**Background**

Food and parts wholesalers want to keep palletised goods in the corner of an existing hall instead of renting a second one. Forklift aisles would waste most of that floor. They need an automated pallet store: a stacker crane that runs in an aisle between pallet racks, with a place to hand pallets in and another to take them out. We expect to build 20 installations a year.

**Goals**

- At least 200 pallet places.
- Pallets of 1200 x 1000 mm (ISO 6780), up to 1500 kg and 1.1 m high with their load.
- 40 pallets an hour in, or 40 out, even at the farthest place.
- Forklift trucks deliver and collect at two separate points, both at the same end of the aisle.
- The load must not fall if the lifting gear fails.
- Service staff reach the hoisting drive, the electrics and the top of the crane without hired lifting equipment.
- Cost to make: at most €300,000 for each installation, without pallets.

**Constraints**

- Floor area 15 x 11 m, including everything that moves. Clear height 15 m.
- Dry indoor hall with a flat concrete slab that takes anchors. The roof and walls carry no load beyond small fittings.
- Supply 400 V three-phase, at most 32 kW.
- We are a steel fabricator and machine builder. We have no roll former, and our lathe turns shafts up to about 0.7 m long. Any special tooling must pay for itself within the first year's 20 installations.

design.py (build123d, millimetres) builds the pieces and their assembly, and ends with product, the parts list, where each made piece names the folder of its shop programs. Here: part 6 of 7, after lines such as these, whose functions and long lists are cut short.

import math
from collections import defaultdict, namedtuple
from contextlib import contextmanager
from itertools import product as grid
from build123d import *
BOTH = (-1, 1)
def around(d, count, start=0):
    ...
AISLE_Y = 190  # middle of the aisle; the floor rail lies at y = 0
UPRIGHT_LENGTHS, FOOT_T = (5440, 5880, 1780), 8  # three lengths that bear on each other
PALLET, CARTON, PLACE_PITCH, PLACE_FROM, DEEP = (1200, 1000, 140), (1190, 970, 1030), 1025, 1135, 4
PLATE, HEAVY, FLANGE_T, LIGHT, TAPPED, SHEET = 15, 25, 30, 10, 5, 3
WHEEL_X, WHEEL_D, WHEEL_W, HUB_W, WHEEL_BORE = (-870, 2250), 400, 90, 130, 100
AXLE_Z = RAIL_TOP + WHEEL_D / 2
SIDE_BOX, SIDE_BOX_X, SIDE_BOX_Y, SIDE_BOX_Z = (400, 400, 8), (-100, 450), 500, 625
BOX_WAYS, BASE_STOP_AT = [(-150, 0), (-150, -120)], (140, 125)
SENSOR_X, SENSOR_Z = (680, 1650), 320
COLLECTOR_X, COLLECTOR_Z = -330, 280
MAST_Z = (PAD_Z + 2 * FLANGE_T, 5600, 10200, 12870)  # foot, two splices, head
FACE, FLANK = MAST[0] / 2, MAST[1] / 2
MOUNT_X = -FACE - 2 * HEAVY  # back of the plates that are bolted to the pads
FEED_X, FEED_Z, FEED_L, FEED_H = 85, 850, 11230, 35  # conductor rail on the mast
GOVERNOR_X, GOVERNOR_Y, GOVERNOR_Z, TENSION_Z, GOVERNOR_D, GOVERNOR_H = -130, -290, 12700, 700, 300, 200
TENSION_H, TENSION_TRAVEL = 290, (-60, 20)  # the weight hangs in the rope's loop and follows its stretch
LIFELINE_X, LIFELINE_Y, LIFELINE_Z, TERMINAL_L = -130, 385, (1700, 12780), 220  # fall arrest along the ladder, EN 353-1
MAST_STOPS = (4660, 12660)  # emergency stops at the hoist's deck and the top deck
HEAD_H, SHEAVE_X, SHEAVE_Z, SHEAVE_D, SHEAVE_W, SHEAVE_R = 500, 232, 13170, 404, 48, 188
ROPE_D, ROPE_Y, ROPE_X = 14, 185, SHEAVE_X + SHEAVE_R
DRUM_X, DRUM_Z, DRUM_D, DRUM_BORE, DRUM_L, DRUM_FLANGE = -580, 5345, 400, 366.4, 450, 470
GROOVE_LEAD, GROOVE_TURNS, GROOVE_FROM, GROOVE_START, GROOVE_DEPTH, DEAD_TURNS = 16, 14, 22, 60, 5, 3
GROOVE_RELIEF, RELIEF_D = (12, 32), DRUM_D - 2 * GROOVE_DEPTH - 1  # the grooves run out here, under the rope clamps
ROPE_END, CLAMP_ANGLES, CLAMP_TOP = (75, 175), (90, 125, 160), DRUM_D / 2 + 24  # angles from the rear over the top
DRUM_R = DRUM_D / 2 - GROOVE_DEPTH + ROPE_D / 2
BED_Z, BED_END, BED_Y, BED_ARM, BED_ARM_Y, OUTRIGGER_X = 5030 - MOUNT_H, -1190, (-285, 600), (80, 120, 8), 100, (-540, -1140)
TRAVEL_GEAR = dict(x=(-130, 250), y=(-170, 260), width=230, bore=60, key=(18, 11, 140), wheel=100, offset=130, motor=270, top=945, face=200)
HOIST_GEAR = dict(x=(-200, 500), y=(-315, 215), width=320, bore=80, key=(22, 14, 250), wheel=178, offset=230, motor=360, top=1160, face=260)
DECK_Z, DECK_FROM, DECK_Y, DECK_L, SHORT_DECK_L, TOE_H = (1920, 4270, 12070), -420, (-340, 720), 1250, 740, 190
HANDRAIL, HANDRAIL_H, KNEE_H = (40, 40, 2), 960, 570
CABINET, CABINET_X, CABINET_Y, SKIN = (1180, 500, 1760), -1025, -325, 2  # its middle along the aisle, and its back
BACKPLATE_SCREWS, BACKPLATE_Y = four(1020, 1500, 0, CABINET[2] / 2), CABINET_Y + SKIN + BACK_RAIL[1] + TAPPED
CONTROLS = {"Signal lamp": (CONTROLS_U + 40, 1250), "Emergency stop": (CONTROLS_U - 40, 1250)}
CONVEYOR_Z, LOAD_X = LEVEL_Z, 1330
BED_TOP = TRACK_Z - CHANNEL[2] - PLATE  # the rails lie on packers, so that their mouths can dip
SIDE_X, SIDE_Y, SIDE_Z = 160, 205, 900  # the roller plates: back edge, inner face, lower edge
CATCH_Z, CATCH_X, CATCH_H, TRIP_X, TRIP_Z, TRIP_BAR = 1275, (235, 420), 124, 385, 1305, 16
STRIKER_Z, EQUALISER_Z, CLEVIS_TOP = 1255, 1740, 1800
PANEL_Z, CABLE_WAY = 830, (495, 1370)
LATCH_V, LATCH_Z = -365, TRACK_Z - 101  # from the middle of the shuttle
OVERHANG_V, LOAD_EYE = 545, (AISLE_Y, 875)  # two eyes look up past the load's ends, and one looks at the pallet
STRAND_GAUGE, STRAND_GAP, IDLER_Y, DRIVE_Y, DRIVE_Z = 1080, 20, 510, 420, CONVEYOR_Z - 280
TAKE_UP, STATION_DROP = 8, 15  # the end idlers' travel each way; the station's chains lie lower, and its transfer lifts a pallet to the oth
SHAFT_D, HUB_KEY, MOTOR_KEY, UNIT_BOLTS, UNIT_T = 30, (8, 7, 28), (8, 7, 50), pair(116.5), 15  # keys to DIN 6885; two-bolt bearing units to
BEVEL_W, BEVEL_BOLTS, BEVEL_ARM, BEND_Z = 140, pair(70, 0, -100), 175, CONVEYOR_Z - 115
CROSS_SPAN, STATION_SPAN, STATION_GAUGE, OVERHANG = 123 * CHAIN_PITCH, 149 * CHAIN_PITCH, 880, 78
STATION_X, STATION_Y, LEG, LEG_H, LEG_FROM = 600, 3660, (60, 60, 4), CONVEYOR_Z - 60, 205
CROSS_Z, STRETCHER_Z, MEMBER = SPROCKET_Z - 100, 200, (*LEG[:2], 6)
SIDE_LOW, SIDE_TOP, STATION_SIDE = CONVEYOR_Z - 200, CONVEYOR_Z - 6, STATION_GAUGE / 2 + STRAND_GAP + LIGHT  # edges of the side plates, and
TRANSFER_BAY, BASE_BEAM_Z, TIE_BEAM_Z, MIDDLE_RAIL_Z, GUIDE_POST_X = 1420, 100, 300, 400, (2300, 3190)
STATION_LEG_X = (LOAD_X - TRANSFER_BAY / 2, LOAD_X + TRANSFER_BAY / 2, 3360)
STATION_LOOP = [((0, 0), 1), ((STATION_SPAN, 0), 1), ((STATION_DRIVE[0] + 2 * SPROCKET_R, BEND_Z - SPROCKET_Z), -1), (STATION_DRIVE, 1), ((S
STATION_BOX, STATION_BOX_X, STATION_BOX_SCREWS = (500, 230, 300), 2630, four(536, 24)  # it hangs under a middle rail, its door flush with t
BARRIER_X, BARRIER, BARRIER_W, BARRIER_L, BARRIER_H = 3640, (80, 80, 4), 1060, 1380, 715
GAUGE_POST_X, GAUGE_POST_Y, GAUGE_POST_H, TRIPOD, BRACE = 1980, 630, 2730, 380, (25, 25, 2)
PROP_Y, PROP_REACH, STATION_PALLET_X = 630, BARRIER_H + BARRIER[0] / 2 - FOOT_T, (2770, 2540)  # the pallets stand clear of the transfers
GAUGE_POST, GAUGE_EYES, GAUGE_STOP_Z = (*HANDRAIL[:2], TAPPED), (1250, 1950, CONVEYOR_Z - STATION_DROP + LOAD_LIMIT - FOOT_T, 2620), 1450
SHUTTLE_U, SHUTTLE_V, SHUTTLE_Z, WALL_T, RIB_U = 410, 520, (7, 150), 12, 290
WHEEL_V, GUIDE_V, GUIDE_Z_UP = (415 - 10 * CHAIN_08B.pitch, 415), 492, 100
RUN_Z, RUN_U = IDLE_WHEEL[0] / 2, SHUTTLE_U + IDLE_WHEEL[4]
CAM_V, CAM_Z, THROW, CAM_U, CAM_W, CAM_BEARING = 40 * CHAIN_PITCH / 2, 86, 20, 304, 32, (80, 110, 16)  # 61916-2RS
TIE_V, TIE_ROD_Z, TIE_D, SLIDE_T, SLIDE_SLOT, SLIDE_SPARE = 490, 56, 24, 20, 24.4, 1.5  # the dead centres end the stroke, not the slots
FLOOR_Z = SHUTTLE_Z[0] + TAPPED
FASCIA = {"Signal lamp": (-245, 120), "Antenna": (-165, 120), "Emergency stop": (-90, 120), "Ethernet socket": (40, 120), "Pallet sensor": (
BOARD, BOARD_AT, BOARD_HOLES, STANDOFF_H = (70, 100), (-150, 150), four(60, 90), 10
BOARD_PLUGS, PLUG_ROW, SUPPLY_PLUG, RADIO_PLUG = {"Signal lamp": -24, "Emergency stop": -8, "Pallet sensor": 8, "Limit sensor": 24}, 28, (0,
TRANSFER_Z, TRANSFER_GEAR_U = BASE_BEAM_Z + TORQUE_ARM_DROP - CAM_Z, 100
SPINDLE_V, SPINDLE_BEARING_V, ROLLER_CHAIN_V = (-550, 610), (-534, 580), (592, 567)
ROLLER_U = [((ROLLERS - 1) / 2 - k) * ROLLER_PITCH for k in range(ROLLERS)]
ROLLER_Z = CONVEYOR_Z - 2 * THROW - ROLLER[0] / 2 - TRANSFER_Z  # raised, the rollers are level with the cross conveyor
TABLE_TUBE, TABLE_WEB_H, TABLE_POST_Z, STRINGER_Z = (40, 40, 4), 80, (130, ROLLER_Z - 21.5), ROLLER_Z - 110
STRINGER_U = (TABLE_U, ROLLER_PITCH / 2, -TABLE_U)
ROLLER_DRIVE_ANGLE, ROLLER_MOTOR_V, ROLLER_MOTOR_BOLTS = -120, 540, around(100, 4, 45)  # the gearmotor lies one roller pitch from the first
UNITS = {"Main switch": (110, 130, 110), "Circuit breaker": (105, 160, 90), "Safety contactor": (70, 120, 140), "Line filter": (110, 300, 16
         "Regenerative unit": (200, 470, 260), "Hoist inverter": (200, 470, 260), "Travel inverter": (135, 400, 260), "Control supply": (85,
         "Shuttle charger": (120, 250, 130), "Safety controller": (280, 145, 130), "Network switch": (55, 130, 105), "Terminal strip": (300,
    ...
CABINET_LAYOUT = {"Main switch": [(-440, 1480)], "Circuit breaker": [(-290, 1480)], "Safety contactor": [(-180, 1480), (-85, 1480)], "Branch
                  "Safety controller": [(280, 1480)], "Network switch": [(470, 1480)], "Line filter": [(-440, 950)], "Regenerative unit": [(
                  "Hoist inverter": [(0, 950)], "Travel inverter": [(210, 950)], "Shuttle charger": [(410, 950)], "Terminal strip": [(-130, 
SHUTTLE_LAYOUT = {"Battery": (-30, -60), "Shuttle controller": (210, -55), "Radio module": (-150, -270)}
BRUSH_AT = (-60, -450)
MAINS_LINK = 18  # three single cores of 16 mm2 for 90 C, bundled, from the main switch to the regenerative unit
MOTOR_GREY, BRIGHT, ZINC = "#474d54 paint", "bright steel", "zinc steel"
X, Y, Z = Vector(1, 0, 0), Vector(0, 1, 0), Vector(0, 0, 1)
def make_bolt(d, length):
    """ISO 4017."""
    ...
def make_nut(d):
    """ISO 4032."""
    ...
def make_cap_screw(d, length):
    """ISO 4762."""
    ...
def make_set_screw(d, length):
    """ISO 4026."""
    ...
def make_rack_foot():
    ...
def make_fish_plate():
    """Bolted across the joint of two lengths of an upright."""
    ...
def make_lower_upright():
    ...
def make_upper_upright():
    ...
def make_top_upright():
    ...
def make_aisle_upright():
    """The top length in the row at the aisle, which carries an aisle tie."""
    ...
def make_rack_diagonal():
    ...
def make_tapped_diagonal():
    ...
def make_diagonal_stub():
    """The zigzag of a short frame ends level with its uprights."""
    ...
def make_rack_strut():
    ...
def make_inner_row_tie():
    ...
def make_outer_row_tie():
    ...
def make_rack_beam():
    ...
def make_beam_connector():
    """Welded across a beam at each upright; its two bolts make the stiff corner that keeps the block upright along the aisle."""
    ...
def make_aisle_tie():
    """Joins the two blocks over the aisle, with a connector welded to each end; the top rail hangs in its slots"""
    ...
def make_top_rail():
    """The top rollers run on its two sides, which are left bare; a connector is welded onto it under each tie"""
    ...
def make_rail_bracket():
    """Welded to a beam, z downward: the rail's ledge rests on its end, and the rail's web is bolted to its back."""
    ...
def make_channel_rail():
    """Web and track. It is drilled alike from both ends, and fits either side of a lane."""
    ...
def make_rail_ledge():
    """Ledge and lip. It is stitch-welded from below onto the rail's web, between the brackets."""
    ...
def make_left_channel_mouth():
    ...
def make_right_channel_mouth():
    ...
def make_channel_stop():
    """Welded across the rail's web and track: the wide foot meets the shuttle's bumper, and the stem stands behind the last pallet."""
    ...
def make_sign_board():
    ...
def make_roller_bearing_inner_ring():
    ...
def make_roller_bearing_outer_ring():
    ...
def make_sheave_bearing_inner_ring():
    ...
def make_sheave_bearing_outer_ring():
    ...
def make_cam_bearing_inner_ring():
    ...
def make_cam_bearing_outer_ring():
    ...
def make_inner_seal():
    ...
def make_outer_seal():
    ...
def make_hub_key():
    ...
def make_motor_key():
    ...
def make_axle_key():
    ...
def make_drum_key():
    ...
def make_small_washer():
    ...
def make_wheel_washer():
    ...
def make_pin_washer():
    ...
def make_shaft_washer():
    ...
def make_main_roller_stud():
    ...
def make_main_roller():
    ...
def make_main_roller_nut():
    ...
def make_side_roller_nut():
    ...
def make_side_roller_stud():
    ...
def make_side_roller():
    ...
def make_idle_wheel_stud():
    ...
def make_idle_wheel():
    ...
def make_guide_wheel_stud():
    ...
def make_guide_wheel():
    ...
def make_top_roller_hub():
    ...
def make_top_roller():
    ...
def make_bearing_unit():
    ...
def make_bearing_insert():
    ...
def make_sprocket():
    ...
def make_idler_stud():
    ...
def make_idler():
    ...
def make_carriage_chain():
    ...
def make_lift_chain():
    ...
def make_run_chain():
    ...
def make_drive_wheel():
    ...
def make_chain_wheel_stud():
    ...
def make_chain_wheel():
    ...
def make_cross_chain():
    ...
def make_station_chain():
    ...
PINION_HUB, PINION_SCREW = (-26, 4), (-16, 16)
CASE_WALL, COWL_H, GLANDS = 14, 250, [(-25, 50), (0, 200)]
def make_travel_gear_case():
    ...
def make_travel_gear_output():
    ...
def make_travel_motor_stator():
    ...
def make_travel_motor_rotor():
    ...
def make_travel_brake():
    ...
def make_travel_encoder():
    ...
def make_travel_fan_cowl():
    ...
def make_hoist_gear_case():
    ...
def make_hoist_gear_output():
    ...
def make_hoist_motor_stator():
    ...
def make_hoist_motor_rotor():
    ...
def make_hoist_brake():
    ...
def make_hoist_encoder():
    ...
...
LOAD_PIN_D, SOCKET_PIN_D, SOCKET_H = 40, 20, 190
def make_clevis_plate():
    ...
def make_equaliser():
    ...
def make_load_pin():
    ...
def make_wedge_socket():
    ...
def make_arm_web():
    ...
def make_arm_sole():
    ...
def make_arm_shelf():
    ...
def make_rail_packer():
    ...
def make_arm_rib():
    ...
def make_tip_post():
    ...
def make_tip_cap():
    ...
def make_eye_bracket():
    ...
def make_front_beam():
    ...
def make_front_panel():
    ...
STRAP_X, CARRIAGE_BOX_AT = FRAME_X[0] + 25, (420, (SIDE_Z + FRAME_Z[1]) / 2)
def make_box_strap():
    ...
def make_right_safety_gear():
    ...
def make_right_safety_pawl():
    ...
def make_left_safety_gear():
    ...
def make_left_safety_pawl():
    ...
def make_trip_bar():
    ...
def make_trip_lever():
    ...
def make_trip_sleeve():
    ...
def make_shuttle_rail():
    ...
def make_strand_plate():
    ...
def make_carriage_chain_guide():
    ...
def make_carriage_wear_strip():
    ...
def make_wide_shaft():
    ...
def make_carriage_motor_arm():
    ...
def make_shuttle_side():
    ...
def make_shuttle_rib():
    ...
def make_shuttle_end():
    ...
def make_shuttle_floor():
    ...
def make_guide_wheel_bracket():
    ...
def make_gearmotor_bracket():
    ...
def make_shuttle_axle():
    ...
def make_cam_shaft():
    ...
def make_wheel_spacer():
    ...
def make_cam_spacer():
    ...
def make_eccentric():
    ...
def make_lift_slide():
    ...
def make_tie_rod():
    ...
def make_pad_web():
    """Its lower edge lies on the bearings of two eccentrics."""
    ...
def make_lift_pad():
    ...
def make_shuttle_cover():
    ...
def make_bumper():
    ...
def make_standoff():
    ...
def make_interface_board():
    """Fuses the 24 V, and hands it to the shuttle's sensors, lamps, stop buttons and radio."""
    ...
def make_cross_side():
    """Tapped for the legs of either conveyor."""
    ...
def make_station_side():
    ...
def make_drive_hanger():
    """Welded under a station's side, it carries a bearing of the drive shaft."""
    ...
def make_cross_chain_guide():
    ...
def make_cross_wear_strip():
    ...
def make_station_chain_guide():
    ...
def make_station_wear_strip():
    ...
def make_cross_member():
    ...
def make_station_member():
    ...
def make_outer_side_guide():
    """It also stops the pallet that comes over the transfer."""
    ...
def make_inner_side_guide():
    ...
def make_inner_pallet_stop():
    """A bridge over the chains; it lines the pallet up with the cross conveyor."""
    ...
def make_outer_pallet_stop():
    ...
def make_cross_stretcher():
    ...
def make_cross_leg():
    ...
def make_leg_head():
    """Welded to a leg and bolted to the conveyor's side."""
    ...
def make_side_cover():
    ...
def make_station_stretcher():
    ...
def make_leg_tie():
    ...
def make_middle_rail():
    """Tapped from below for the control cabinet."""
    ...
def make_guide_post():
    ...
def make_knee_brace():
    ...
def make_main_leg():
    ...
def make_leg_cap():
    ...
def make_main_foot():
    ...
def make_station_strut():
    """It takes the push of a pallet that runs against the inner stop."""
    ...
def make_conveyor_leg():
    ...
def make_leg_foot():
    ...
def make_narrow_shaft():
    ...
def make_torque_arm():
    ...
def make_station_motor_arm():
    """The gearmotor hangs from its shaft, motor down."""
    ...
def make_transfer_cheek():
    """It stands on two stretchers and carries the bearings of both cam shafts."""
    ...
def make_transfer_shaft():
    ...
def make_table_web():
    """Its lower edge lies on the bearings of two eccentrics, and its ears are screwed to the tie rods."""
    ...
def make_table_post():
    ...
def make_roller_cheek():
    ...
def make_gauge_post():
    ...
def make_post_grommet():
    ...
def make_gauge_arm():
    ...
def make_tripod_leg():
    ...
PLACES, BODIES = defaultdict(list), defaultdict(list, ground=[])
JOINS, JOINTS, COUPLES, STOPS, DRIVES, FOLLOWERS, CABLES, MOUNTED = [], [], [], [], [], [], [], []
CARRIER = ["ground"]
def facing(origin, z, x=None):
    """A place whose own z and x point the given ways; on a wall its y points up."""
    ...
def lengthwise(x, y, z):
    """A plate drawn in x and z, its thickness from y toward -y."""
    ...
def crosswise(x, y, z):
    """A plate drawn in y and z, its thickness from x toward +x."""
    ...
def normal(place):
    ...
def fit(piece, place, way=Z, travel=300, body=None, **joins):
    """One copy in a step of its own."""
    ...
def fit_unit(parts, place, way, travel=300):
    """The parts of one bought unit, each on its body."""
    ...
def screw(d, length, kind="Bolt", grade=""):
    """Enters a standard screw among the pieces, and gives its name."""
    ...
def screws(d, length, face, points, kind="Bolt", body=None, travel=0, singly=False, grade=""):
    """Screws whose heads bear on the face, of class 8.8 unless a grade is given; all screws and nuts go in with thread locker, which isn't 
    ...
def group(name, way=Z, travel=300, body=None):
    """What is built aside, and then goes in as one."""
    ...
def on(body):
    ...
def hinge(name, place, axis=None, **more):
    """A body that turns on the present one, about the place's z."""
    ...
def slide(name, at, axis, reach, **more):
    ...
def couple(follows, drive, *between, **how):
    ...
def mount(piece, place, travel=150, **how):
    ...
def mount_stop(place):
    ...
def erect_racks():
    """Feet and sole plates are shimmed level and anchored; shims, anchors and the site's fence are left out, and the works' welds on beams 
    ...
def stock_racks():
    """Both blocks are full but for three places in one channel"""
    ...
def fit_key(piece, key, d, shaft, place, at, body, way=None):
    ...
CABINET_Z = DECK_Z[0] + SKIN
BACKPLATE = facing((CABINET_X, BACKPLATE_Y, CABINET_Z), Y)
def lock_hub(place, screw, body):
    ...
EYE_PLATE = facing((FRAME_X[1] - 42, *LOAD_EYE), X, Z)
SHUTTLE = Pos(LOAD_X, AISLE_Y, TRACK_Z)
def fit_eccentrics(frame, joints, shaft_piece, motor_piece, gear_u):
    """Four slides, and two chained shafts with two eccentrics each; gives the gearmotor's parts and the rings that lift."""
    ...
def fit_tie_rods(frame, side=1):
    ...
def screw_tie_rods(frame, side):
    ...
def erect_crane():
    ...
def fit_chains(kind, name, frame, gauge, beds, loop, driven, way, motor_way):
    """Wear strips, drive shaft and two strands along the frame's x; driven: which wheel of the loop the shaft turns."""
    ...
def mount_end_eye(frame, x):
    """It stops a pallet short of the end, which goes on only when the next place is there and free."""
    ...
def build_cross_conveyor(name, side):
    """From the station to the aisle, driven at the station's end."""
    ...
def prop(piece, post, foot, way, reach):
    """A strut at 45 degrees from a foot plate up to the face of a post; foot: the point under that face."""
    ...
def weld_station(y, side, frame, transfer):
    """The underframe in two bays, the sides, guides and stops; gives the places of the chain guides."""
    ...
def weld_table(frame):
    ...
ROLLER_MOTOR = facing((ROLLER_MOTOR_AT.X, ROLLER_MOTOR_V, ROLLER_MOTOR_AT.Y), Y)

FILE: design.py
def fit_rollers(name, frame):
    """The gearmotor drives the first roller, and each roller the next, by five chains alike."""
    place, along = frame * ROLLER_MOTOR, Plane(frame).y_dir
    driver = hinge(f"{name} rollers", place)
    hub = place * Pos(0, 0, ROLLER_CHAIN_V[0] - ROLLER_MOTOR_V)
    with group(f"{name} roller drive", -Z, 400):
        motor = fit_unit({"Roller motor": None, "Roller motor output": driver}, place, Z)
        fit_key("Hub key", HUB_KEY, SHAFT_D, motor[1], place, ROLLER_KEY_AT, driver)
        wheel = fit("Motor sprocket", hub, along, 100, driver)
        lock_hub(hub, PINION_SCREW, driver)
    for x, y in ROLLER_MOTOR_BOLTS:
        fit(screw(8, 20), place * Pos(x, y, LIGHT), [along * 25, Z * math.copysign(200, y)])
    DRIVES.append({"joint": driver, "by": motor, "rated": 84, "peak": 150, "speed": 245, "brake": True})  # 2.5 N m x 35 x 0.96, 0.19 m/s; 15 kN on the rollers ask 35
    rollers = []
    for k, u in enumerate(ROLLER_U, 1):
        axis = frame * facing((u, 0, ROLLER_Z), Y)
        body = hinge(f"{name} roller {k}", axis)
        rollers.append((body, fit_unit({"Roller spindle": None, "Transfer roller": body}, axis, Z)[1]))
    for v, s in zip(SPINDLE_V, BOTH):
        screws(10, 25, frame * facing((0, v + s * LIGHT, ROLLER_Z), Y * s), [(u, 0) for u in ROLLER_U], "Cap screw")
    for k, (body, roller) in enumerate(rollers):
        toward = 180 if k else 180 - ROLLER_DRIVE_ANGLE
        loop = fit("Roller chain", frame * facing((ROLLER_U[k], ROLLER_CHAIN_V[k % 2], ROLLER_Z), Y) * Rot(0, 0, toward), "threaded")
        couple(body, driver, roller, wheel, belt=loop, ratio=1)
        driver, wheel = body, roller


def build_transfer(name, frame, side):
    """It lifts a pallet 15 off the station's chains and rolls it to the cross conveyor, or takes one from there and sets it down."""
    lift = f"{name} transfer lift"
    motor, rings = fit_eccentrics(frame, (lift, f"{name} second cam shaft"), "Transfer shaft", "Transfer motor", TRANSFER_GEAR_U)
    screws(10, 25, frame * crosswise(TRANSFER_GEAR_U + BEVEL_W / 2 + LIGHT, -CAM_V, CAM_Z), BEVEL_BOLTS, "Cap screw")
    DRIVES.append({"joint": lift, "by": motor, "rated": 450, "peak": 700, "speed": 85, "brake": True})  # 5 N m x 100 x 0.9; table and load, 16.2 kN on the throw, ask 325
    with on(table := slide(f"{name} transfer", (frame * Pos(0, 0, TIE_ROD_Z)).position, Z, [0, 2 * THROW])):
        fit_tie_rods(frame, -side)
        with group(f"{name} roller table", Z, 800):
            webs = weld_table(frame)
            mount("Flat sensor", frame * Pos(STRINGER_U[1], 0, STRINGER_Z + TABLE_TUBE[1] / 2))
            fit_rollers(name, frame)
        for s in BOTH:
            screw_tie_rods(frame, s)
    FOLLOWERS.append({"joint": table, "between": [webs[0], rings[0]], "toward": -1})
    return table


def erect_gauge(y):
    """Two posts whose light barriers check the load's height; each carries an emergency stop."""
    for e in BOTH:
        foot = Vector(GAUGE_POST_X, y + e * GAUGE_POST_Y, 0)
        MOUNTED.append(fit("Leg foot", Pos(foot)))
        place = Pos(foot + Z * FOOT_T) * Rot(0, 0, 90 - 90 * e)
        post = fit("Gauge post", place, weld=MOUNTED[-1])
        fit("Post grommet", place * lengthwise(0, -HANDRAIL[0] / 2, 60), Y * -e, 30, press=post)
        fit("Gauge arm", place * lengthwise(0, -HANDRAIL[0] / 2, GAUGE_POST_H - 20), weld=post)
        for way in (X, -X, Y * e):
            prop("Tripod leg", post, foot + way * (HANDRAIL[0] / 2), way, TRIPOD)
        for z in GAUGE_EYES:
            mount("Light barrier", place * lengthwise(0, -HANDRAIL[0] / 2, z))
        mount_stop(place * facing((0, HANDRAIL[0] / 2, GAUGE_STOP_Z), Y))


def build_stations():
    for s, name in zip(BOTH, ("input", "output")):
        y = AISLE_Y + s * STATION_Y
        erect_gauge(y)
        build_cross_conveyor(f"{name} cross conveyor", s)
        frame, transfer = Pos(STATION_X, y, -STATION_DROP), Pos(LOAD_X, y, TRANSFER_Z) * Rot(0, 0, -90)
        beds = weld_station(y, s, frame, transfer)
        mount_end_eye(frame, STATION_LEG_X[2] - STATION_X)
        chains = fit_chains("Station", f"{name} conveyor", frame, STATION_GAUGE, beds, STATION_LOOP, 3, [Z * -60, X * -140, Z * -50, Y * -1500], -X)
        table = build_transfer(name, transfer, s)
        posts = []
        for e in BOTH:
            foot = Vector(BARRIER_X, y + e * BARRIER_W / 2, 0)
            MOUNTED.append(fit("Rack foot", Pos(foot)))
            posts.append(fit("Barrier post", Pos(foot + Z * FOOT_T), weld=MOUNTED[-1]))
        rail = fit("Barrier rail", lengthwise(BARRIER_X, y + (BARRIER_W - BARRIER[0]) / 2, STRETCHER_Z), X, weld=posts)
        top = fit("Barrier top", lengthwise(BARRIER_X, y + BARRIER_L / 2, BARRIER_H + BARRIER[0] / 2), weld=posts)
        for e in BOTH:
            prop("Barrier prop", top, Vector(BARRIER_X - BARRIER[0] / 2, y + e * PROP_Y, 0), -X, PROP_REACH)
        box = Pos(STATION_BOX_X, y + STATION_SIDE + LEG[1] / 2, MIDDLE_RAIL_Z - LEG[1] / 2)
        fit("Station box", box, [Z * -5, X * -10, Y * 400])
        screws(6, 12, box * facing((0, 0, -SHEET), -Z), STATION_BOX_SCREWS, "Cap screw")
        stud = box * facing((0, -LEG[1] / 2, LEG[1] / 2), -Y)
        earth(stud, f"Middle rail-{len(PLACES['Middle rail'])}", [(stud * Pos(0, z, LUG_H)).position for z in (-LEG[1] / 2, 0)], 250)
        wire_station(y, table)
        pallet = fit("Pallet", Pos(STATION_PALLET_X[s > 0], y, CONVEYOR_Z - STATION_DROP), rests=chains)
        if s < 0:
            fit("Carton", Pos(STATION_PALLET_X[0], y, CONVEYOR_Z - STATION_DROP + PALLET[2]), rests=pallet)


# ---- Ropes and cables
def path(start, axes="", *stations, frame=Pos()):
    """Corners of a way that moves along one axis of the frame at a time."""
    corners = [list(start)]
    for axis, station in zip(axes, stations):
        corners.append([station if name == axis else old for name, old in zip("xyz", corners[-1])])
    return [(frame * Pos(*corner)).position for corner in corners]


def cable(d, corners, axes="", *stations, finish="black rubber"):
    """Along the corners and then on from the last one, with bends of 3.2 diameters; its clips and ties are left out"""
    corners = corners[:-1] + path(corners[-1], axes, *stations)
    runs = [b - a for a, b in zip(corners, corners[1:])]
    ways = [run.normalized() for run in runs]
    rooms = [run.length * (0.98 if k in (0, len(runs) - 1) else 0.49) for k, run in enumerate(runs)]
    through = [(corners[0], ways[0])]
    for corner, a, b, *room in zip(corners[1:], ways, ways[1:], rooms, rooms[1:]):
        if (back := min(3.2 * d * math.tan(math.radians(a.get_angle(b)) / 2), *room)) > 0.1:
            through += [(corner - a * back, a), (corner + b * back, b)]
    through.append((corners[-1], ways[-1]))
    CABLES.append({"d": d, "finish": finish, "through": [[CARRIER[-1], *point] for point in through]})


def earth(stud, host, lead, travel=30):
    """A stud of its own on touchable metal, and the protective conductor to it."""
    fit("Earth stud", stud, normal(stud), travel, weld=host)
    cable(6, lead, finish="#8fbf1f plastic")


def mount_earthed(piece, place, at, host, **how):
    """A unit on the mains; the stud stands straight beside or above it."""
    mount(piece, place, **how)
    edge = [size / 2 * bool(along) for size, along in zip(UNITS[piece], at)]
    earth(place * Pos(*at), host, [(place * Pos(*spot, LUG_H)).position for spot in (edge, at)])


def round_wheel(body, x, y, z, radius, angles, lead=0):
    """Points of a rope on a wheel; the angle runs from -x over the top."""
    return [[body, (x - radius * math.cos(a), y + lead * a / math.tau, z + radius * math.sin(a)), (math.sin(a), 0, math.cos(a))] for a in map(math.radians, angles)]

def reeve_ropes():
    for s in BOTH:
        turns = round_wheel("drum", DRUM_X, s * (GROOVE_FROM - GROOVE_LEAD * GROOVE_START / 360), DRUM_Z, DRUM_R, range(270, 360 * DEAD_TURNS + 1, 30), s * GROOVE_LEAD)
        clamped = round_wheel("drum", DRUM_X, s * GROOVE_FROM, DRUM_Z, (RELIEF_D + ROPE_D) / 2, (ROPE_END[1], 205, 235))
        head = [point for e in BOTH for point in round_wheel("travel", e * SHEAVE_X, s * ROPE_Y, SHEAVE_Z, SHEAVE_R, range(45 + 45 * e, 136 + 45 * e, 30))]
        rise = head[0][2] = (Vector(head[0][1]) - turns[-1][1]).normalized()
        socket = ["hoist", (ROPE_X, s * ROPE_Y, EQUALISER_Z + SOCKET_H), -Z]
        CABLES.append({"d": ROPE_D, "finish": "blackened steel", "through": [*clamped, *turns, ["travel", rise * DRUM_D + turns[-1][1], rise], *head, socket]})
    ends = [["safety catch", (GOVERNOR_X + GOVERNOR_D / 2, GOVERNOR_Y, TRIP_Z + s * 17), Z] for s in BOTH]
    loop = [point for body, z, start in (("travel", GOVERNOR_Z, 180), ("tension weight", TENSION_Z, 0)) for point in round_wheel(body, GOVERNOR_X, GOVERNOR_Y, z, GOVERNOR_D / 2, range(start, start - 181, -30))]
    CABLES.append({"d": 8, "finish": "blackened steel", "through": [ends[1], *[[body, at, -Vector(way)] for body, at, way in loop], ends[0]]})
    CABLES.append({"d": 8, "finish": BRIGHT, "through": [["travel", (LIFELINE_X, LIFELINE_Y, z - s * TERMINAL_L), Z] for s, z in zip(BOTH, LIFELINE_Z)]})


def terminal(piece, side, along, depth, n=0):
    """On the upper (1) or lower (-1) face of a unit on the backplate."""
    u, v = CABINET_LAYOUT[piece][n]
    return u + along, v + side * UNITS[piece][1] / 2, depth


def terminal_toward(level, depth, piece, along, n=0):
    return terminal(piece, math.copysign(1, level - CABINET_LAYOUT[piece][n][1]), along, depth, n)


def in_cabinet(start, axes, *stations):
    return path(start, axes, *stations, frame=BACKPLATE)


def wire_cabinet():
    for d, level, depth, *ends in (
            (MAINS_LINK, 1330, 50, ("Main switch", 0), ("Circuit breaker", 0)), (MAINS_LINK, 1620, 50, ("Circuit breaker", -20), ("Safety contactor", 0)),
            (MAINS_LINK, 1360, 50, ("Safety contactor", -12), ("Safety contactor", 12, 1)), (MAINS_LINK, 640, 130, ("Line filter", 0), ("Regenerative unit", 0)),
            (14, 1250, 100, ("Regenerative unit", 0), ("Hoist inverter", -70)), (14, 1250, 100, ("Hoist inverter", 70), ("Travel inverter", 0)),
            (8, 1650, 25, ("Circuit breaker", 40), ("Branch breaker", 0)), (8, 1370, 40, ("Branch breaker", 15), ("Control supply", 0)),
            (8, 1340, 14, ("Branch breaker", -15), ("Shuttle charger", 21)), (8, 600, 30, ("Line filter", -35), ("Branch breaker", 0, 1)),
            (6, 1360, 80, ("Control supply", 20), ("Safety controller", -120)), (6, 1600, 70, ("Safety controller", 120), ("Network switch", 0)),
            (6, 1590, 110, ("Safety controller", -120), ("Safety contactor", 22, 1)), (6, 1630, 110, ("Safety controller", -100), ("Safety contactor", 22)),
            (8, 1320, 60, ("Safety controller", -80), ("Hoist inverter", 40)), (8, 1320, 60, ("Safety controller", 20), ("Travel inverter", 30)),
            (12, 440, 30, ("Safety controller", 40), ("Terminal strip", 130)), (8, 470, 30, ("Shuttle charger", 0), ("Terminal strip", 100)),
            (6, 500, 30, ("Network switch", 15), ("Terminal strip", 70)), (8, 230, 30, ("Branch breaker", 0, 1), ("Terminal strip", -120))):
        start, finish = (terminal_toward(level, depth, *at) for at in ends)
        cable(d, in_cabinet(start, "yxy", level, *finish[:2]))
    cable(MAINS_LINK, in_cabinet(terminal("Safety contactor", 1, -10, 70, 1), "yzyxyz", 1600, 230, 1260, -440, 1050, UNITS["Line filter"][2]))
    for s in BOTH:
        cable(6, in_cabinet(terminal("Control supply", 1, 25 * s, 80), "yzxyx", 1710, 260, s * 555, CABINET[2] / 2 + s * (FAN_AT[1] - CABINET[2] / 2), s * HALF_CABINET))
    for s, (u, z) in zip(BOTH, CONTROLS.values()):
        cable(6, in_cabinet(terminal("Safety controller", -1, 100 + 15 * s, 100), "yzxyz", 1350, 365 + 15 * s, u, z, DOOR_Y + TAPPED - 30 - BACKPLATE_Y))
    cable(6, in_cabinet(terminal("Network switch", 1, 15, ACCESS_AT[1] - BACKPLATE_Y), "yxy", 1730, CABINET_X - ACCESS_AT[0], CABINET[2] + SKIN))
    cable(6, in_cabinet(terminal("Safety controller", 1, -60, 80), "y", 1680), "yxz", *BEACON_AT[::-1], CABINET_Z + CABINET[2] + SKIN)


def motor_leads(g, x, z):
    """Power, brake and encoder: the last moves to a gearmotor whose output lies at x, z."""
    x, y, top = x - g["offset"], g["face"] + g["width"] / 2, z + g["top"] - COWL_H
    box = x + g["motor"] / 2 + 40
    return [("yxz", y - 35, box, top - 200), *[("yxzx", y - aside, box + 55, top + up, x + reach) for (aside, up), reach in zip(GLANDS, (97, 35))]]


def down_the_mast(start, y, z=1620, foot=45):
    """Out through the cabinet's floor, and down the tray to just above the mast's foot."""
    return start[:-1] + path(start[-1], "zyxz", z, y, -FACE - 23, MAST_Z[0] + foot)


def wire_crane():
    def field(along):
        return in_cabinet(terminal("Terminal strip", -1, along, 70), "")

    cable(21, down_the_mast(in_cabinet(terminal("Main switch", 1, 30, 80), "yxyx", 1660, -545, 120, -340), -45, 1650), "xzyzx", -480, 600, -185, COLLECTOR_Z, COLLECTOR_X - 60)
    for k, (d, (axes, *last)) in enumerate(zip((14, 8, 8), motor_leads(TRAVEL_GEAR, WHEEL_X[0], AXLE_Z))):
        cable(d, down_the_mast(in_cabinet(terminal("Travel inverter", -1, 40 - 30 * k, 70), "yx", 560 + 30 * k, 100 - 28 * k), 78 - 22 * k, foot=45 + 24 * k), "x" + axes, -520 - 24 * k, *last)
    for k, (d, (axes, *last)) in enumerate(zip((20, 8, 8), motor_leads(HOIST_GEAR, DRUM_X, DRUM_Z))):
        cable(d, in_cabinet(terminal("Hoist inverter", 1, 5 - 27 * k, 210), ""), "zyzxyz" + axes[1:], 3900, -221, BED_Z + 68 - 20 * k, MOUNT_X - 14, last[0], DRUM_Z + 290, *last[1:])
    cable(12, in_cabinet(terminal("Regenerative unit", -1, -60, 102), ""), "zxyz", 1720, DECK_FROM - DECK_L - 140, RESISTOR_AT[0], DECK_Z[0] + 37)
    cable(10, down_the_mast(field(130), 16), "xzyxy", -480, SIDE_BOX_Z, SIDE_BOX_Y - 150, SIDE_BOX_X[0] + 38, SIDE_BOX_Y - 100)
    cable(6, down_the_mast(field(90), 0), "xzyzx", -440, 560, GOVERNOR_Y + 50, TENSION_Z - TENSION_H + 20, GOVERNOR_X - 90)
    cable(6, path((SIDE_BOX_X[0] - LIGHT, SIDE_BOX_Y + BASE_STOP_AT[0], SIDE_BOX_Z + BASE_STOP_AT[1]), "xzy", SIDE_BOX_X[0] + 38, SIDE_BOX_Z, SIDE_BOX_Y + 100))
    for k, z in enumerate(MAST_STOPS):
        cable(6, field(-10 - 15 * k), "zyxzyxy", 1540 - 15 * k, -FLANK - 10, 20 + 10 * k - FACE, z, -FLANK - 60, -FACE - 25, -UNITS["Stop box"][0] / 2)
    cable(14, down_the_mast(field(10), -76), "yxz", -FLANK - 18, FEED_X, FEED_Z)
    cable(6, field(-50), "zxyzy", 1560, GOVERNOR_X, GOVERNOR_Y + 125, GOVERNOR_Z - 110, GOVERNOR_Y + 70)
    for s, piece, x in zip(BOTH, ("Data link", "Distance laser"), SENSOR_X):
        start = (SIDE_BOX_X[0] + 35, SIDE_BOX_Y - 60 + 15 * s, SIDE_BOX_Z - 60)
        cable(7, path(start, "zyxyzxz", SIDE_BOX_Z - 120 - 6 * s, SIDE_BOX_Y - 150, -160, 150, 225 - 6 * s, x, SENSOR_Z - UNITS[piece][1] / 2))


def wire_carriage():
    back, bottom, behind, outer = STRAP_X + TAPPED, CARRIAGE_BOX_AT[1] - 150, CABLE_WAY[0], SIDE_Y + HEAVY
    cable(12, path((SIDE_X - 40, -outer, 1012), "yxzyx", -270, *CABLE_WAY, 290, back))
    for z, entry in zip(REAR_UNITS.values(), (1170, 1400)):
        cable(6, path((SIDE_X - 25, outer, z), "yxzx", 290, 450, entry, back))
    cable(6, path((ROPE_X + 53, 0, EQUALISER_Z), "xyzxy", behind, 60, 1400, 600, CARRIAGE_BOX_AT[0] - 150))
    eyes = [(LOAD_X, AISLE_Y + s * OVERHANG_V, BED_TOP) for s in BOTH]
    for d, way in ((10, path((LOAD_X + 95, DRIVE_Y - 160, DRIVE_Z - 30), "xy", 1500, 535)), (5, path(eyes[1], "zyxz", 320, 555, 1100, 500)),
                   (6, path((LOAD_X + 70, -215, LATCH_Z), "xzy", 600, 880, 277)), (7, path((LOAD_X + BRUSH_AT[0], AISLE_Y + BRUSH_AT[1] + 25, BED_TOP + 6), "yzxzy", -195, 590, 615, 860, 290)),
                   (5, path(eyes[0], "zyzxzy", 320, -130, 610, 630, 845, 302)), (5, path(tuple(EYE_PLATE.position), "xzyz", 638, 790, 313, 830))):
        cable(d, way, "xzxz", behind, 1060, 610, bottom)


def wire_shuttle():
    def inside(start, axes, *stations):
        return path(start, axes, *stations, frame=SHUTTLE)

    def plug(at):
        return BOARD_AT[0] + at[0], BOARD_AT[1] + at[1], FLOOR_Z + STANDOFF_H + 1.6

    top, radio = FLOOR_Z + UNITS["Shuttle controller"][2], SHUTTLE_LAYOUT["Radio module"]
    cable(7, inside((-100, -430, 25), "y", -160))  # charging brush to battery
    cable(10, inside((125, -108, 118), "xz", 180, top))  # battery to controller
    cable(8, inside((170, 20, top), "zyxyz", 132, 70, 80, WHEEL_V[0] - 125, RUN_Z + 44))
    cable(8, inside((165, -140, 60), "yxy", -180, 80, -220))
    cable(7, inside(plug(SUPPLY_PLUG), "zyxy", 60, 60, 165, 30))
    cable(4, inside(plug(RADIO_PLUG), "zyz", 143, -270, FLOOR_Z + UNITS["Radio module"][2]))
    cable(6, inside((radio[0] + 30, radio[1], FLOOR_Z + 26), "xyxy", 40, -185, 165, -140))  # Ethernet, radio to controller
    for s in BOTH:
        for k, (piece, (u, z)) in enumerate(FASCIA.items()):
            if piece in BOARD_PLUGS:
                start = plug((BOARD_PLUGS[piece], s * PLUG_ROW))
                way = inside(start, "zy", 143, s * 280) + inside((start[0], s * 380, z), "")
            elif piece == "Antenna":
                way = inside((radio[0] - 30, radio[1] + 20 * s, FLOOR_Z + 8), "xzy", -240, 135, s * 410) + inside((-240, s * 440, z), "")
            else:
                way = inside((240, -55 + 53 * s, top), "z", z)
            cable(4, way, "yxy", AISLE_Y + s * (458 + 6 * k), LOAD_X - s * u, AISLE_Y + s * (SHUTTLE_V + LIGHT - 30))


def wire_station(y, table):
    """Every lead runs on the floor to the underside of the cabinet; those of the table hang in a bight for its stroke."""
    *eyes, table_eye = PLACES["Flat sensor"][-4:]
    cross, station, lift = ((motor * Pos(x, -50, -80)).position for motor, x in zip((*PLACES["Conveyor motor"][-2:], PLACES["Transfer motor"][-1]), (200, 200, 218)))
    rollers, eye = (PLACES["Roller motor"][-1] * Pos(0, -105, -235)).position, (table_eye * Pos(-15, 0, 7)).position
    ways = [(10, path(rollers, "zyxz", rollers.Z - 80, y - 30, rollers.X - 150, 14)), (4, path(eye, "yzyxz", eye.Y + 20, 450, y + 140, eye.X + 150, 14))]
    ways += [(10, path(cross, "zy", 14, y + 40)), (10, path(station, "xyz", station.X - 35, y - 160, 14)), (12, path(lift, "xyz", lift.X + 40, y + 90, 14))]
    ways += [(4, path((15, 0, 7), "xyz", 60, 150 + 20 * k, 14 - eye.position.Z, frame=eye)) for k, eye in enumerate(eyes)]
    for e, (k, (z, face)) in grid(BOTH, enumerate([*((z, -1) for z in GAUGE_EYES), (GAUGE_STOP_Z, 1)])):
        post, (a, b) = y + e * GAUGE_POST_Y, around(8, 5)[k]
        ways.append((4, path((GAUGE_POST_X + a, post + face * e * HANDRAIL[0] / 2, FOOT_T + z), "yzyz", post - e * b, FOOT_T + 60 + b, post - e * (60 + 6 * k), 14)))
    for k, (d, way) in enumerate(ways):
        cable(d, way, "xyz", STATION_BOX_X + 100 - 18 * k, y + STATION_SIDE - 80, MIDDLE_RAIL_Z - LEG[1] / 2 - STATION_BOX[2])
        if k < 2:
            for point in CABLES[-1]["through"][:3]:
                point[0] = table


def lay_cables():
    reeve_ropes()
    for body, wire in (("travel", wire_cabinet), ("travel", wire_crane), ("hoist", wire_carriage), ("shuttle", wire_shuttle)):
        with on(body):
            wire()


def copies(piece, shape):
    return [place * shape for place in PLACES[piece]]


if __name__ == "__main__":
    erect_crane()
    erect_racks()
    build_stations()
    stock_racks()
    lay_cables()
    assembly = Compound(children=[
        *copies("Sole plate", make_sole_plate()),  # Sole plate
        *copies("Floor rail", make_floor_rail()),  # Floor rail
        *copies("Rail clip", make_rail_clip()),  # Rail clip
        *copies("Bolt M10x30", make_bolt(10, 30)),  # Bolt M10x30
        *copies("Busbar", make_busbar()),  # Busbar
        *copies("Cap screw M6x12", make_cap_screw(6, 12)),  # Cap screw M6x12
        *copies("Post foot", make_post_foot()),  # Post foot
        *copies("End post", make_end_post()),  # End post
        *copies("End buffer", make_end_buffer()),  # End buffer
        *copies("Cap screw M12x30", make_cap_screw(12, 30)),  # Cap screw M12x30
        *copies("Base beam", make_base_beam()),  # Base beam
        *copies("Wheel cheek", make_wheel_cheek()),  # Wheel cheek
        *copies("End flange", make_end_flange()),  # End flange
        *copies("Lower end flange", make_lower_end_flange()),  # Lower end flange
        *copies("Torque bracket", make_torque_bracket()),  # Torque bracket
        *copies("Pedestal side", make_pedestal_side()),  # Pedestal side
        *copies("Pedestal end", make_pedestal_end()),  # Pedestal end
        *copies("Pedestal top", make_pedestal_top()),  # Pedestal top
        *copies("Tension shelf", make_tension_shelf()),  # Tension shelf
        *copies("Sensor plate", make_sensor_plate()),  # Sensor plate
        *copies("Box stub", make_box_stub()),  # Box stub
        *copies("Side box", make_side_box()),  # Side box
        *copies("Box back", make_box_back()),  # Box back
        *copies("Box rim", make_box_rim()),  # Box rim
        *copies("Step panel", make_step_panel()),  # Step panel
        *copies("Guard post", make_guard_post()),  # Guard post
        *copies("Hoop post", make_hoop_post()),  # Hoop post
        *copies("Hoop rail", make_hoop_rail()),  # Hoop rail
        *copies("Step rung", make_step_rung()),  # Step rung
        *copies("Landing post", make_landing_post()),  # Landing post
        *copies("Landing", make_landing()),  # Landing
        *copies("Travel wheel", make_travel_wheel()),  # Travel wheel
        *copies("Drive axle", make_drive_axle()),  # Drive axle
        *copies("Bearing housing", make_bearing_housing()),  # Bearing housing
        *copies("Inner seal", make_inner_seal()),  # Inner seal
        *copies("Roller bearing inner ring", make_roller_bearing_inner_ring()),  # Roller bearing inner ring
        *copies("Roller bearing outer ring", make_roller_bearing_outer_ring()),  # Roller bearing outer ring
        *copies("Blind cap", make_blind_cap()),  # Blind cap
        *copies("Bolt M12x75", make_bolt(12, 75)),  # Bolt M12x75
        *copies("Open cap", make_open_cap()),  # Open cap
        *copies("Outer seal", make_outer_seal()),  # Outer seal
        *copies("Wheel lid", make_wheel_lid()),  # Wheel lid
        *copies("Bolt M8x16", make_bolt(8, 16)),  # Bolt M8x16
        *copies("Nose plate", make_nose_plate()),  # Nose plate
        *copies("Roller shelf", make_roller_shelf()),  # Roller shelf
        *copies("Slot cover", make_slot_cover()),  # Slot cover
        *copies("Side roller", make_side_roller()),  # Side roller
        *copies("Side roller stud", make_side_roller_stud()),  # Side roller stud
        *copies("Side roller nut", make_side_roller_nut()),  # Side roller nut
        *copies("Bolt M12x40", make_bolt(12, 40)),  # Bolt M12x40
        *copies("Idle axle", make_idle_axle()),  # Idle axle
        *copies("Axle key", make_axle_key()),  # Axle key
        *copies("Travel gear case", make_travel_gear_case()),  # Travel gear case
        *copies("Travel gear output", make_travel_gear_output()),  # Travel gear output
        *copies("Travel motor stator", make_travel_motor_stator()),  # Travel motor stator
        *copies("Travel motor rotor", make_travel_motor_rotor()),  # Travel motor rotor
        *copies("Travel brake", make_travel_brake()),  # Travel brake
        *copies("Travel encoder", make_travel_encoder()),  # Travel encoder
        *copies("Travel fan cowl", make_travel_fan_cowl()),  # Travel fan cowl
        *copies("Shaft washer", make_shaft_washer()),  # Shaft washer
        *copies("Bolt M20x45", make_bolt(20, 45)),  # Bolt M20x45
        *copies("Bolt M16x45", make_bolt(16, 45)),  # Bolt M16x45
        *copies("Dowel", make_dowel()),  # Dowel
        *copies("Data link", make_data_link()),  # Data link
        *copies("Cap screw M5x8", make_cap_screw(5, 8)),  # Cap screw M5x8
        *copies("Distance laser", make_distance_laser()),  # Distance laser
        *copies("Busbar collector", make_busbar_collector()),  # Busbar collector
        *copies("Earth stud", make_earth_stud()),  # Earth stud
        *copies("Box grommet", make_box_grommet()),  # Box grommet
        *copies("Base terminals", make_base_terminals()),  # Base terminals
        *copies("Stop box", make_stop_box()),  # Stop box
        *copies("Emergency stop", make_emergency_stop()),  # Emergency stop
        *copies("Box cover", make_box_cover()),  # Box cover
        *copies("Bolt M10x20", make_bolt(10, 20)),  # Bolt M10x20
        *copies("Tension guide", make_tension_guide()),  # Tension guide
        *copies("Tension weight", make_tension_weight()),  # Tension weight
        *copies("Tension pulley", make_tension_pulley()),  # Tension pulley
        *copies("Bolt M12x25", make_bolt(12, 25)),  # Bolt M12x25
        *copies("Rail hook", make_rail_hook()),  # Rail hook
        *copies("Lower mast", make_lower_mast()),  # Lower mast
        *copies("Mast foot", make_mast_foot()),  # Mast foot
        *copies("Cable tray", make_cable_tray()),  # Cable tray
        *copies("Buffer shelf", make_buffer_shelf()),  # Buffer shelf
        *copies("Buffer rib", make_buffer_rib()),  # Buffer rib
        *copies("Splice block", make_splice_block()),  # Splice block
        *copies("Diaphragm", make_diaphragm()),  # Diaphragm
        *copies("Lower guide rail", make_lower_guide_rail()),  # Lower guide rail
        *copies("Mast pad", make_mast_pad()),  # Mast pad
        *copies("Ladder lug", make_ladder_lug()),  # Ladder lug
        *copies("Lifeline lug", make_lifeline_lug()),  # Lifeline lug
        *copies("Lifeline tensioner", make_lifeline_tensioner()),  # Lifeline tensioner
        *copies("Nut M12", make_nut(12)),  # Nut M12
        *copies("Limit magnet", make_limit_magnet()),  # Limit magnet
        *copies("Bolt M24x60", make_bolt(24, 60)),  # Bolt M24x60
        *copies("Low buffer", make_low_buffer()),  # Low buffer
        *copies("Frame post", make_frame_post()),  # Frame post
        *copies("Frame beam", make_frame_beam()),  # Frame beam
        *copies("Box strap", make_box_strap()),  # Box strap
        *copies("Eye bracket", make_eye_bracket()),  # Eye bracket
        *copies("Roller plate", make_roller_plate()),  # Roller plate
        *copies("Roller lug", make_roller_lug()),  # Roller lug
        *copies("Striker", make_striker()),  # Striker
        *copies("Carriage top", make_carriage_top()),  # Carriage top
        *copies("Clevis plate", make_clevis_plate()),  # Clevis plate
        *copies("Arm web", make_arm_web()),  # Arm web
        *copies("Arm sole", make_arm_sole()),  # Arm sole
        *copies("Arm shelf", make_arm_shelf()),  # Arm shelf
        *copies("Arm rib", make_arm_rib()),  # Arm rib
        *copies("Rail packer", make_rail_packer()),  # Rail packer
        *copies("Tip post", make_tip_post()),  # Tip post
        *copies("Tip cap", make_tip_cap()),  # Tip cap
        *copies("Carriage motor arm", make_carriage_motor_arm()),  # Carriage motor arm
        *copies("Front beam", make_front_beam()),  # Front beam
        *copies("Strand plate", make_strand_plate()),  # Strand plate
        *copies("Carriage chain guide", make_carriage_chain_guide()),  # Carriage chain guide
        *copies("Roller spacer", make_roller_spacer()),  # Roller spacer
        *copies("Main roller", make_main_roller()),  # Main roller
        *copies("Main roller stud", make_main_roller_stud()),  # Main roller stud
        *copies("Main roller nut", make_main_roller_nut()),  # Main roller nut
        *copies("Roller bush", make_roller_bush()),  # Roller bush
        *copies("Right safety gear", make_right_safety_gear()),  # Right safety gear
        *copies("Right safety pawl", make_right_safety_pawl()),  # Right safety pawl
        *copies("Bolt M16x35", make_bolt(16, 35)),  # Bolt M16x35
        *copies("Left safety gear", make_left_safety_gear()),  # Left safety gear
        *copies("Left safety pawl", make_left_safety_pawl()),  # Left safety pawl
        *copies("Trip bar", make_trip_bar()),  # Trip bar
        *copies("Trip lever", make_trip_lever()),  # Trip lever
        *copies("Trip sleeve", make_trip_sleeve()),  # Trip sleeve
        *copies("Small washer", make_small_washer()),  # Small washer
        *copies("Bolt M8x20", make_bolt(8, 20)),  # Bolt M8x20
        *copies("Equaliser", make_equaliser()),  # Equaliser
        *copies("Wedge socket", make_wedge_socket()),  # Wedge socket
        *copies("Nut M20", make_nut(20)),  # Nut M20
        *copies("Load pin", make_load_pin()),  # Load pin
        *copies("Carriage wear strip", make_carriage_wear_strip()),  # Carriage wear strip
        *copies("Cap screw M6x20", make_cap_screw(6, 20)),  # Cap screw M6x20
        *copies("Wide shaft", make_wide_shaft()),  # Wide shaft
        *copies("Motor key", make_motor_key()),  # Motor key
        *copies("Conveyor motor", make_conveyor_motor()),  # Conveyor motor
        *copies("Conveyor motor output", make_conveyor_motor_output()),  # Conveyor motor output
        *copies("Hub key", make_hub_key()),  # Hub key
        *copies("Sprocket", make_sprocket()),  # Sprocket
        *copies("Set screw M6x16", make_set_screw(6, 16)),  # Set screw M6x16
        *copies("Bearing unit", make_bearing_unit()),  # Bearing unit
        *copies("Bearing insert", make_bearing_insert()),  # Bearing insert
        *copies("Set screw M6x6", make_set_screw(6, 6)),  # Set screw M6x6
        *copies("Idler", make_idler()),  # Idler
        *copies("Idler stud", make_idler_stud()),  # Idler stud
        *copies("Nut M16", make_nut(16)),  # Nut M16
        *copies("Carriage chain", make_carriage_chain()),  # Carriage chain
        *copies("Shuttle rail", make_shuttle_rail()),  # Shuttle rail
        *copies("Left channel mouth", make_left_channel_mouth()),  # Left channel mouth
        *copies("Right channel mouth", make_right_channel_mouth()),  # Right channel mouth
        *copies("Cap screw M8x16", make_cap_screw(8, 16)),  # Cap screw M8x16
        *copies("Feed collector", make_feed_collector()),  # Feed collector
        *copies("Barcode reader", make_barcode_reader()),  # Barcode reader
        *copies("Limit switch", make_limit_switch()),  # Limit switch
        *copies("Carriage box", make_carriage_box()),  # Carriage box
        *copies("Charging plate", make_charging_plate()),  # Charging plate
        *copies("Flat sensor", make_flat_sensor()),  # Flat sensor
        *copies("Light barrier", make_light_barrier()),  # Light barrier
        *copies("Latch solenoid", make_latch_solenoid()),  # Latch solenoid
        *copies("Latch bolt", make_latch_bolt()),  # Latch bolt
        *copies("Front panel", make_front_panel()),  # Front panel
        *copies("Middle mast", make_middle_mast()),  # Middle mast
        *copies("Middle guide rail", make_middle_guide_rail()),  # Middle guide rail
        *copies("Bolt M24x200", make_bolt(24, 200)),  # Bolt M24x200
        *copies("Nut M24", make_nut(24)),  # Nut M24
        *copies("Upper mast", make_upper_mast()),  # Upper mast
        *copies("Upper guide rail", make_upper_guide_rail()),  # Upper guide rail
        *copies("Lifeline absorber", make_lifeline_absorber()),  # Lifeline absorber
        *copies("Top shelf", make_top_shelf()),  # Top shelf
        *copies("Top rib", make_top_rib()),  # Top rib
        *copies("Governor shelf", make_governor_shelf()),  # Governor shelf
        *copies("Top buffer", make_top_buffer()),  # Top buffer
        *copies("Governor", make_governor()),  # Governor

        *copies("Governor pulley", make_governor_pulley()),  # Governor pulley
        *copies("Head collar", make_head_collar()),  # Head collar
        *copies("Head side", make_head_side()),  # Head side
        *copies("Head web", make_head_web()),  # Head web
        *copies("Head rib", make_head_rib()),  # Head rib
        *copies("Roller bar", make_roller_bar()),  # Roller bar
        *copies("Roller post", make_roller_post()),  # Roller post
        *copies("Top roller", make_top_roller()),  # Top roller
        *copies("Top roller hub", make_top_roller_hub()),  # Top roller hub
        *copies("Wheel washer", make_wheel_washer()),  # Wheel washer
        *copies("Sheave pin", make_sheave_pin()),  # Sheave pin
        *copies("Sheave", make_sheave()),  # Sheave
        *copies("Sheave spacer", make_sheave_spacer()),  # Sheave spacer
        *copies("Sheave bearing inner ring", make_sheave_bearing_inner_ring()),  # Sheave bearing inner ring
        *copies("Sheave bearing outer ring", make_sheave_bearing_outer_ring()),  # Sheave bearing outer ring
        *copies("Bearing spacer", make_bearing_spacer()),  # Bearing spacer
        *copies("Sheave keeper", make_sheave_keeper()),  # Sheave keeper
        *copies("Pin washer", make_pin_washer()),  # Pin washer
        *copies("Rope guard rod", make_rope_guard_rod()),  # Rope guard rod
        *copies("Code tape", make_code_tape()),  # Code tape
        *copies("Ladder stile", make_ladder_stile()),  # Ladder stile
        *copies("Ladder rung", make_ladder_rung()),  # Ladder rung
        *copies("Mast feed", make_mast_feed()),  # Mast feed
        *copies("Hoist plate", make_hoist_plate()),  # Hoist plate
        *copies("Hoist arm", make_hoist_arm()),  # Hoist arm
        *copies("Outrigger", make_outrigger()),  # Outrigger
        *copies("Hoist bed", make_hoist_bed()),  # Hoist bed
        *copies("Hoist fascia", make_hoist_fascia()),  # Hoist fascia
        *copies("Drum stand", make_drum_stand()),  # Drum stand
        *copies("Gearbox mount", make_gearbox_mount()),  # Gearbox mount
        *copies("Drum drive shaft", make_drum_drive_shaft()),  # Drum drive shaft
        *copies("Drum tail shaft", make_drum_tail_shaft()),  # Drum tail shaft
        *copies("Drum disc", make_drum_disc()),  # Drum disc
        *copies("Drum barrel", make_drum_barrel()),  # Drum barrel
        *copies("Drum flange", make_drum_flange()),  # Drum flange
        *copies("Rope end", make_rope_end()),  # Rope end
        *copies("Rope clamp", make_rope_clamp()),  # Rope clamp
        *copies("Drum key", make_drum_key()),  # Drum key
        *copies("Hoist gear case", make_hoist_gear_case()),  # Hoist gear case
        *copies("Hoist gear output", make_hoist_gear_output()),  # Hoist gear output
        *copies("Hoist motor stator", make_hoist_motor_stator()),  # Hoist motor stator
        *copies("Hoist motor rotor", make_hoist_motor_rotor()),  # Hoist motor rotor
        *copies("Hoist brake", make_hoist_brake()),  # Hoist brake
        *copies("Hoist encoder", make_hoist_encoder()),  # Hoist encoder
        *copies("Hoist fan cowl", make_hoist_fan_cowl()),  # Hoist fan cowl
        *copies("Mount sleeve", make_mount_sleeve()),  # Mount sleeve
        *copies("Bolt M20x90", make_bolt(20, 90)),  # Bolt M20x90
        *copies("Drum guard", make_drum_guard()),  # Drum guard
        *copies("Platform plate", make_platform_plate()),  # Platform plate
        *copies("Long bearer", make_long_bearer()),  # Long bearer
        *copies("Joist", make_joist()),  # Joist
        *copies("Post bearer", make_post_bearer()),  # Post bearer
        *copies("Long deck", make_long_deck()),  # Long deck
        *copies("Railing post", make_railing_post()),  # Railing post
        *copies("Long handrail", make_long_handrail()),  # Long handrail
        *copies("Walkway handrail", make_walkway_handrail()),  # Walkway handrail
        *copies("Toe board", make_toe_board()),  # Toe board
        *copies("Braking resistor", make_braking_resistor()),  # Braking resistor
        *copies("Cap screw M5x12", make_cap_screw(5, 12)),  # Cap screw M5x12
        *copies("Nut M5", make_nut(5)),  # Nut M5
        *copies("Cabinet floor", make_cabinet_floor()),  # Cabinet floor
        *copies("Cabinet back", make_cabinet_back()),  # Cabinet back
        *copies("Backplate rail", make_backplate_rail()),  # Backplate rail
        *copies("Cabinet side", make_cabinet_side()),  # Cabinet side
        *copies("Cabinet roof", make_cabinet_roof()),  # Cabinet roof
        *copies("Door sill", make_door_sill()),  # Door sill
        *copies("Hinge pin", make_hinge_pin()),  # Hinge pin
        *copies("Floor grommet", make_floor_grommet()),  # Floor grommet
        *copies("Roof grommet", make_roof_grommet()),  # Roof grommet
        *copies("Backplate", make_backplate()),  # Backplate
        *copies("Main switch", make_main_switch()),  # Main switch
        *copies("Circuit breaker", make_circuit_breaker()),  # Circuit breaker
        *copies("Safety contactor", make_safety_contactor()),  # Safety contactor
        *copies("Branch breaker", make_branch_breaker()),  # Branch breaker
        *copies("Control supply", make_control_supply()),  # Control supply
        *copies("Safety controller", make_safety_controller()),  # Safety controller
        *copies("Network switch", make_network_switch()),  # Network switch
        *copies("Line filter", make_line_filter()),  # Line filter
        *copies("Regenerative unit", make_regenerative_unit()),  # Regenerative unit
        *copies("Hoist inverter", make_hoist_inverter()),  # Hoist inverter
        *copies("Travel inverter", make_travel_inverter()),  # Travel inverter
        *copies("Shuttle charger", make_shuttle_charger()),  # Shuttle charger
        *copies("Terminal strip", make_terminal_strip()),  # Terminal strip
        *copies("Filter fan", make_filter_fan()),  # Filter fan
        *copies("Beacon", make_beacon()),  # Beacon
        *copies("Access point", make_access_point()),  # Access point
        *copies("Nut M10", make_nut(10)),  # Nut M10
        *copies("Switch panel", make_switch_panel()),  # Switch panel
        *copies("Signal lamp", make_signal_lamp()),  # Signal lamp
        *copies("Panel nut", make_panel_nut()),  # Panel nut
        *copies("Switch handle", make_switch_handle()),  # Switch handle
        *copies("Cabinet door", make_cabinet_door()),  # Cabinet door
        *copies("Hinge socket", make_hinge_socket()),  # Hinge socket
        *copies("Back handrail", make_back_handrail()),  # Back handrail
        *copies("Short bearer", make_short_bearer()),  # Short bearer
        *copies("Short deck", make_short_deck()),  # Short deck
        *copies("Short handrail", make_short_handrail()),  # Short handrail
        *copies("Gate hinge", make_gate_hinge()),  # Gate hinge
        *copies("Gate", make_gate()),  # Gate
        *copies("Shuttle floor", make_shuttle_floor()),  # Shuttle floor
        *copies("Shuttle rib", make_shuttle_rib()),  # Shuttle rib
        *copies("Gearmotor bracket", make_gearmotor_bracket()),  # Gearmotor bracket
        *copies("Shuttle end", make_shuttle_end()),  # Shuttle end
        *copies("Shuttle side", make_shuttle_side()),  # Shuttle side
        *copies("Guide wheel bracket", make_guide_wheel_bracket()),  # Guide wheel bracket
        *copies("Antenna", make_antenna()),  # Antenna
        *copies("Ethernet socket", make_ethernet_socket()),  # Ethernet socket
        *copies("Pallet sensor", make_pallet_sensor()),  # Pallet sensor
        *copies("Limit sensor", make_limit_sensor()),  # Limit sensor
        *copies("Bumper", make_bumper()),  # Bumper
        *copies("Charging brush", make_charging_brush()),  # Charging brush
        *copies("Idle wheel", make_idle_wheel()),  # Idle wheel
        *copies("Idle wheel stud", make_idle_wheel_stud()),  # Idle wheel stud
        *copies("Guide wheel", make_guide_wheel()),  # Guide wheel
        *copies("Guide wheel stud", make_guide_wheel_stud()),  # Guide wheel stud
        *copies("Shuttle axle", make_shuttle_axle()),  # Shuttle axle
        *copies("Run motor", make_run_motor()),  # Run motor
        *copies("Run motor output", make_run_motor_output()),  # Run motor output
        *copies("Cap screw M10x25", make_cap_screw(10, 25)),  # Cap screw M10x25
        *copies("Wheel spacer", make_wheel_spacer()),  # Wheel spacer
        *copies("Drive wheel", make_drive_wheel()),  # Drive wheel
        *copies("Chain wheel", make_chain_wheel()),  # Chain wheel
        *copies("Chain wheel stud", make_chain_wheel_stud()),  # Chain wheel stud
        *copies("Run chain", make_run_chain()),  # Run chain
        *copies("Lift slide", make_lift_slide()),  # Lift slide
        *copies("Cam shaft", make_cam_shaft()),  # Cam shaft
        *copies("Lift motor", make_lift_motor()),  # Lift motor
        *copies("Lift motor output", make_lift_motor_output()),  # Lift motor output
        *copies("Cam spacer", make_cam_spacer()),  # Cam spacer
        *copies("Eccentric", make_eccentric()),  # Eccentric
        *copies("Cam bearing inner ring", make_cam_bearing_inner_ring()),  # Cam bearing inner ring
        *copies("Cam bearing outer ring", make_cam_bearing_outer_ring()),  # Cam bearing outer ring
        *copies("Lift chain", make_lift_chain()),  # Lift chain
        *copies("Tie rod", make_tie_rod()),  # Tie rod
        *copies("Lift pad", make_lift_pad()),  # Lift pad
        *copies("Pad web", make_pad_web()),  # Pad web
        *copies("Battery", make_battery()),  # Battery
        *copies("Shuttle controller", make_shuttle_controller()),  # Shuttle controller
        *copies("Radio module", make_radio_module()),  # Radio module
        *copies("Standoff", make_standoff()),  # Standoff
        *copies("Interface board", make_interface_board()),  # Interface board
        *copies("Cap screw M3x6", make_cap_screw(3, 6)),  # Cap screw M3x6
        *copies("Shuttle cover", make_shuttle_cover()),  # Shuttle cover
        *copies("Rack foot", make_rack_foot()),  # Rack foot
        *copies("Lower upright", make_lower_upright()),  # Lower upright
        *copies("Upper upright", make_upper_upright()),  # Upper upright
        *copies("Aisle upright", make_aisle_upright()),  # Aisle upright
        *copies("Top upright", make_top_upright()),  # Top upright
        *copies("Fish plate", make_fish_plate()),  # Fish plate
        *copies("Rack strut", make_rack_strut()),  # Rack strut
        *copies("Rack diagonal", make_rack_diagonal()),  # Rack diagonal
        *copies("Tapped diagonal", make_tapped_diagonal()),  # Tapped diagonal
        *copies("Diagonal stub", make_diagonal_stub()),  # Diagonal stub
        *copies("Inner row tie", make_inner_row_tie()),  # Inner row tie
        *copies("Outer row tie", make_outer_row_tie()),  # Outer row tie
        *copies("Beam connector", make_beam_connector()),  # Beam connector
        *copies("Rack beam", make_rack_beam()),  # Rack beam
        *copies("Rail bracket", make_rail_bracket()),  # Rail bracket
        *copies("Channel rail", make_channel_rail()),  # Channel rail
        *copies("Rail ledge", make_rail_ledge()),  # Rail ledge
        *copies("Channel stop", make_channel_stop()),  # Channel stop
        *copies("Aisle tie", make_aisle_tie()),  # Aisle tie
        *copies("Top rail", make_top_rail()),  # Top rail
        *copies("Sign board", make_sign_board()),  # Sign board
        *copies("Leg foot", make_leg_foot()),  # Leg foot
        *copies("Gauge post", make_gauge_post()),  # Gauge post
        *copies("Post grommet", make_post_grommet()),  # Post grommet
        *copies("Gauge arm", make_gauge_arm()),  # Gauge arm
        *copies("Tripod leg", make_tripod_leg()),  # Tripod leg
        *copies("Cross leg", make_cross_leg()),  # Cross leg
        *copies("Cross stretcher", make_cross_stretcher()),  # Cross stretcher
        *copies("Leg head", make_leg_head()),  # Leg head
        *copies("Cross side", make_cross_side()),  # Cross side
        *copies("Side cover", make_side_cover()),  # Side cover
        *copies("Cross member", make_cross_member()),  # Cross member
        *copies("Cross chain guide", make_cross_chain_guide()),  # Cross chain guide
        *copies("Station motor arm", make_station_motor_arm()),  # Station motor arm
        *copies("Cross wear strip", make_cross_wear_strip()),  # Cross wear strip
        *copies("Cross chain", make_cross_chain()),  # Cross chain
        *copies("Main foot", make_main_foot()),  # Main foot
        *copies("Main leg", make_main_leg()),  # Main leg
        *copies("Conveyor leg", make_conveyor_leg()),  # Conveyor leg
        *copies("Leg cap", make_leg_cap()),  # Leg cap
        *copies("Station strut", make_station_strut()),  # Station strut
        *copies("Station stretcher", make_station_stretcher()),  # Station stretcher
        *copies("Transfer cheek", make_transfer_cheek()),  # Transfer cheek
        *copies("Torque arm", make_torque_arm()),  # Torque arm
        *copies("Leg tie", make_leg_tie()),  # Leg tie
        *copies("Middle rail", make_middle_rail()),  # Middle rail
        *copies("Knee brace", make_knee_brace()),  # Knee brace
        *copies("Guide post", make_guide_post()),  # Guide post
        *copies("Drive hanger", make_drive_hanger()),  # Drive hanger
        *copies("Station side", make_station_side()),  # Station side
        *copies("Station member", make_station_member()),  # Station member
        *copies("Station chain guide", make_station_chain_guide()),  # Station chain guide
        *copies("Outer side guide", make_outer_side_guide()),  # Outer side guide
        *copies("Outer pallet stop", make_outer_pallet_stop()),  # Outer pallet stop
        *copies("Inner side guide", make_inner_side_guide()),  # Inner side guide
        *copies("Inner pallet stop", make_inner_pallet_stop()),  # Inner pallet stop
        *copies("Station wear strip", make_station_wear_strip()),  # Station wear strip
        *copies("Narrow shaft", make_narrow_shaft()),  # Narrow shaft
        *copies("Station chain", make_station_chain()),  # Station chain
        *copies("Transfer shaft", make_transfer_shaft()),  # Transfer shaft
        *copies("Transfer motor", make_transfer_motor()),  # Transfer motor
        *copies("Transfer motor output", make_transfer_motor_output()),  # Transfer motor output
        *copies("Table web", make_table_web()),  # Table web
        *copies("Table post", make_table_post()),  # Table post
        *copies("Roller cheek", make_roller_cheek()),  # Roller cheek
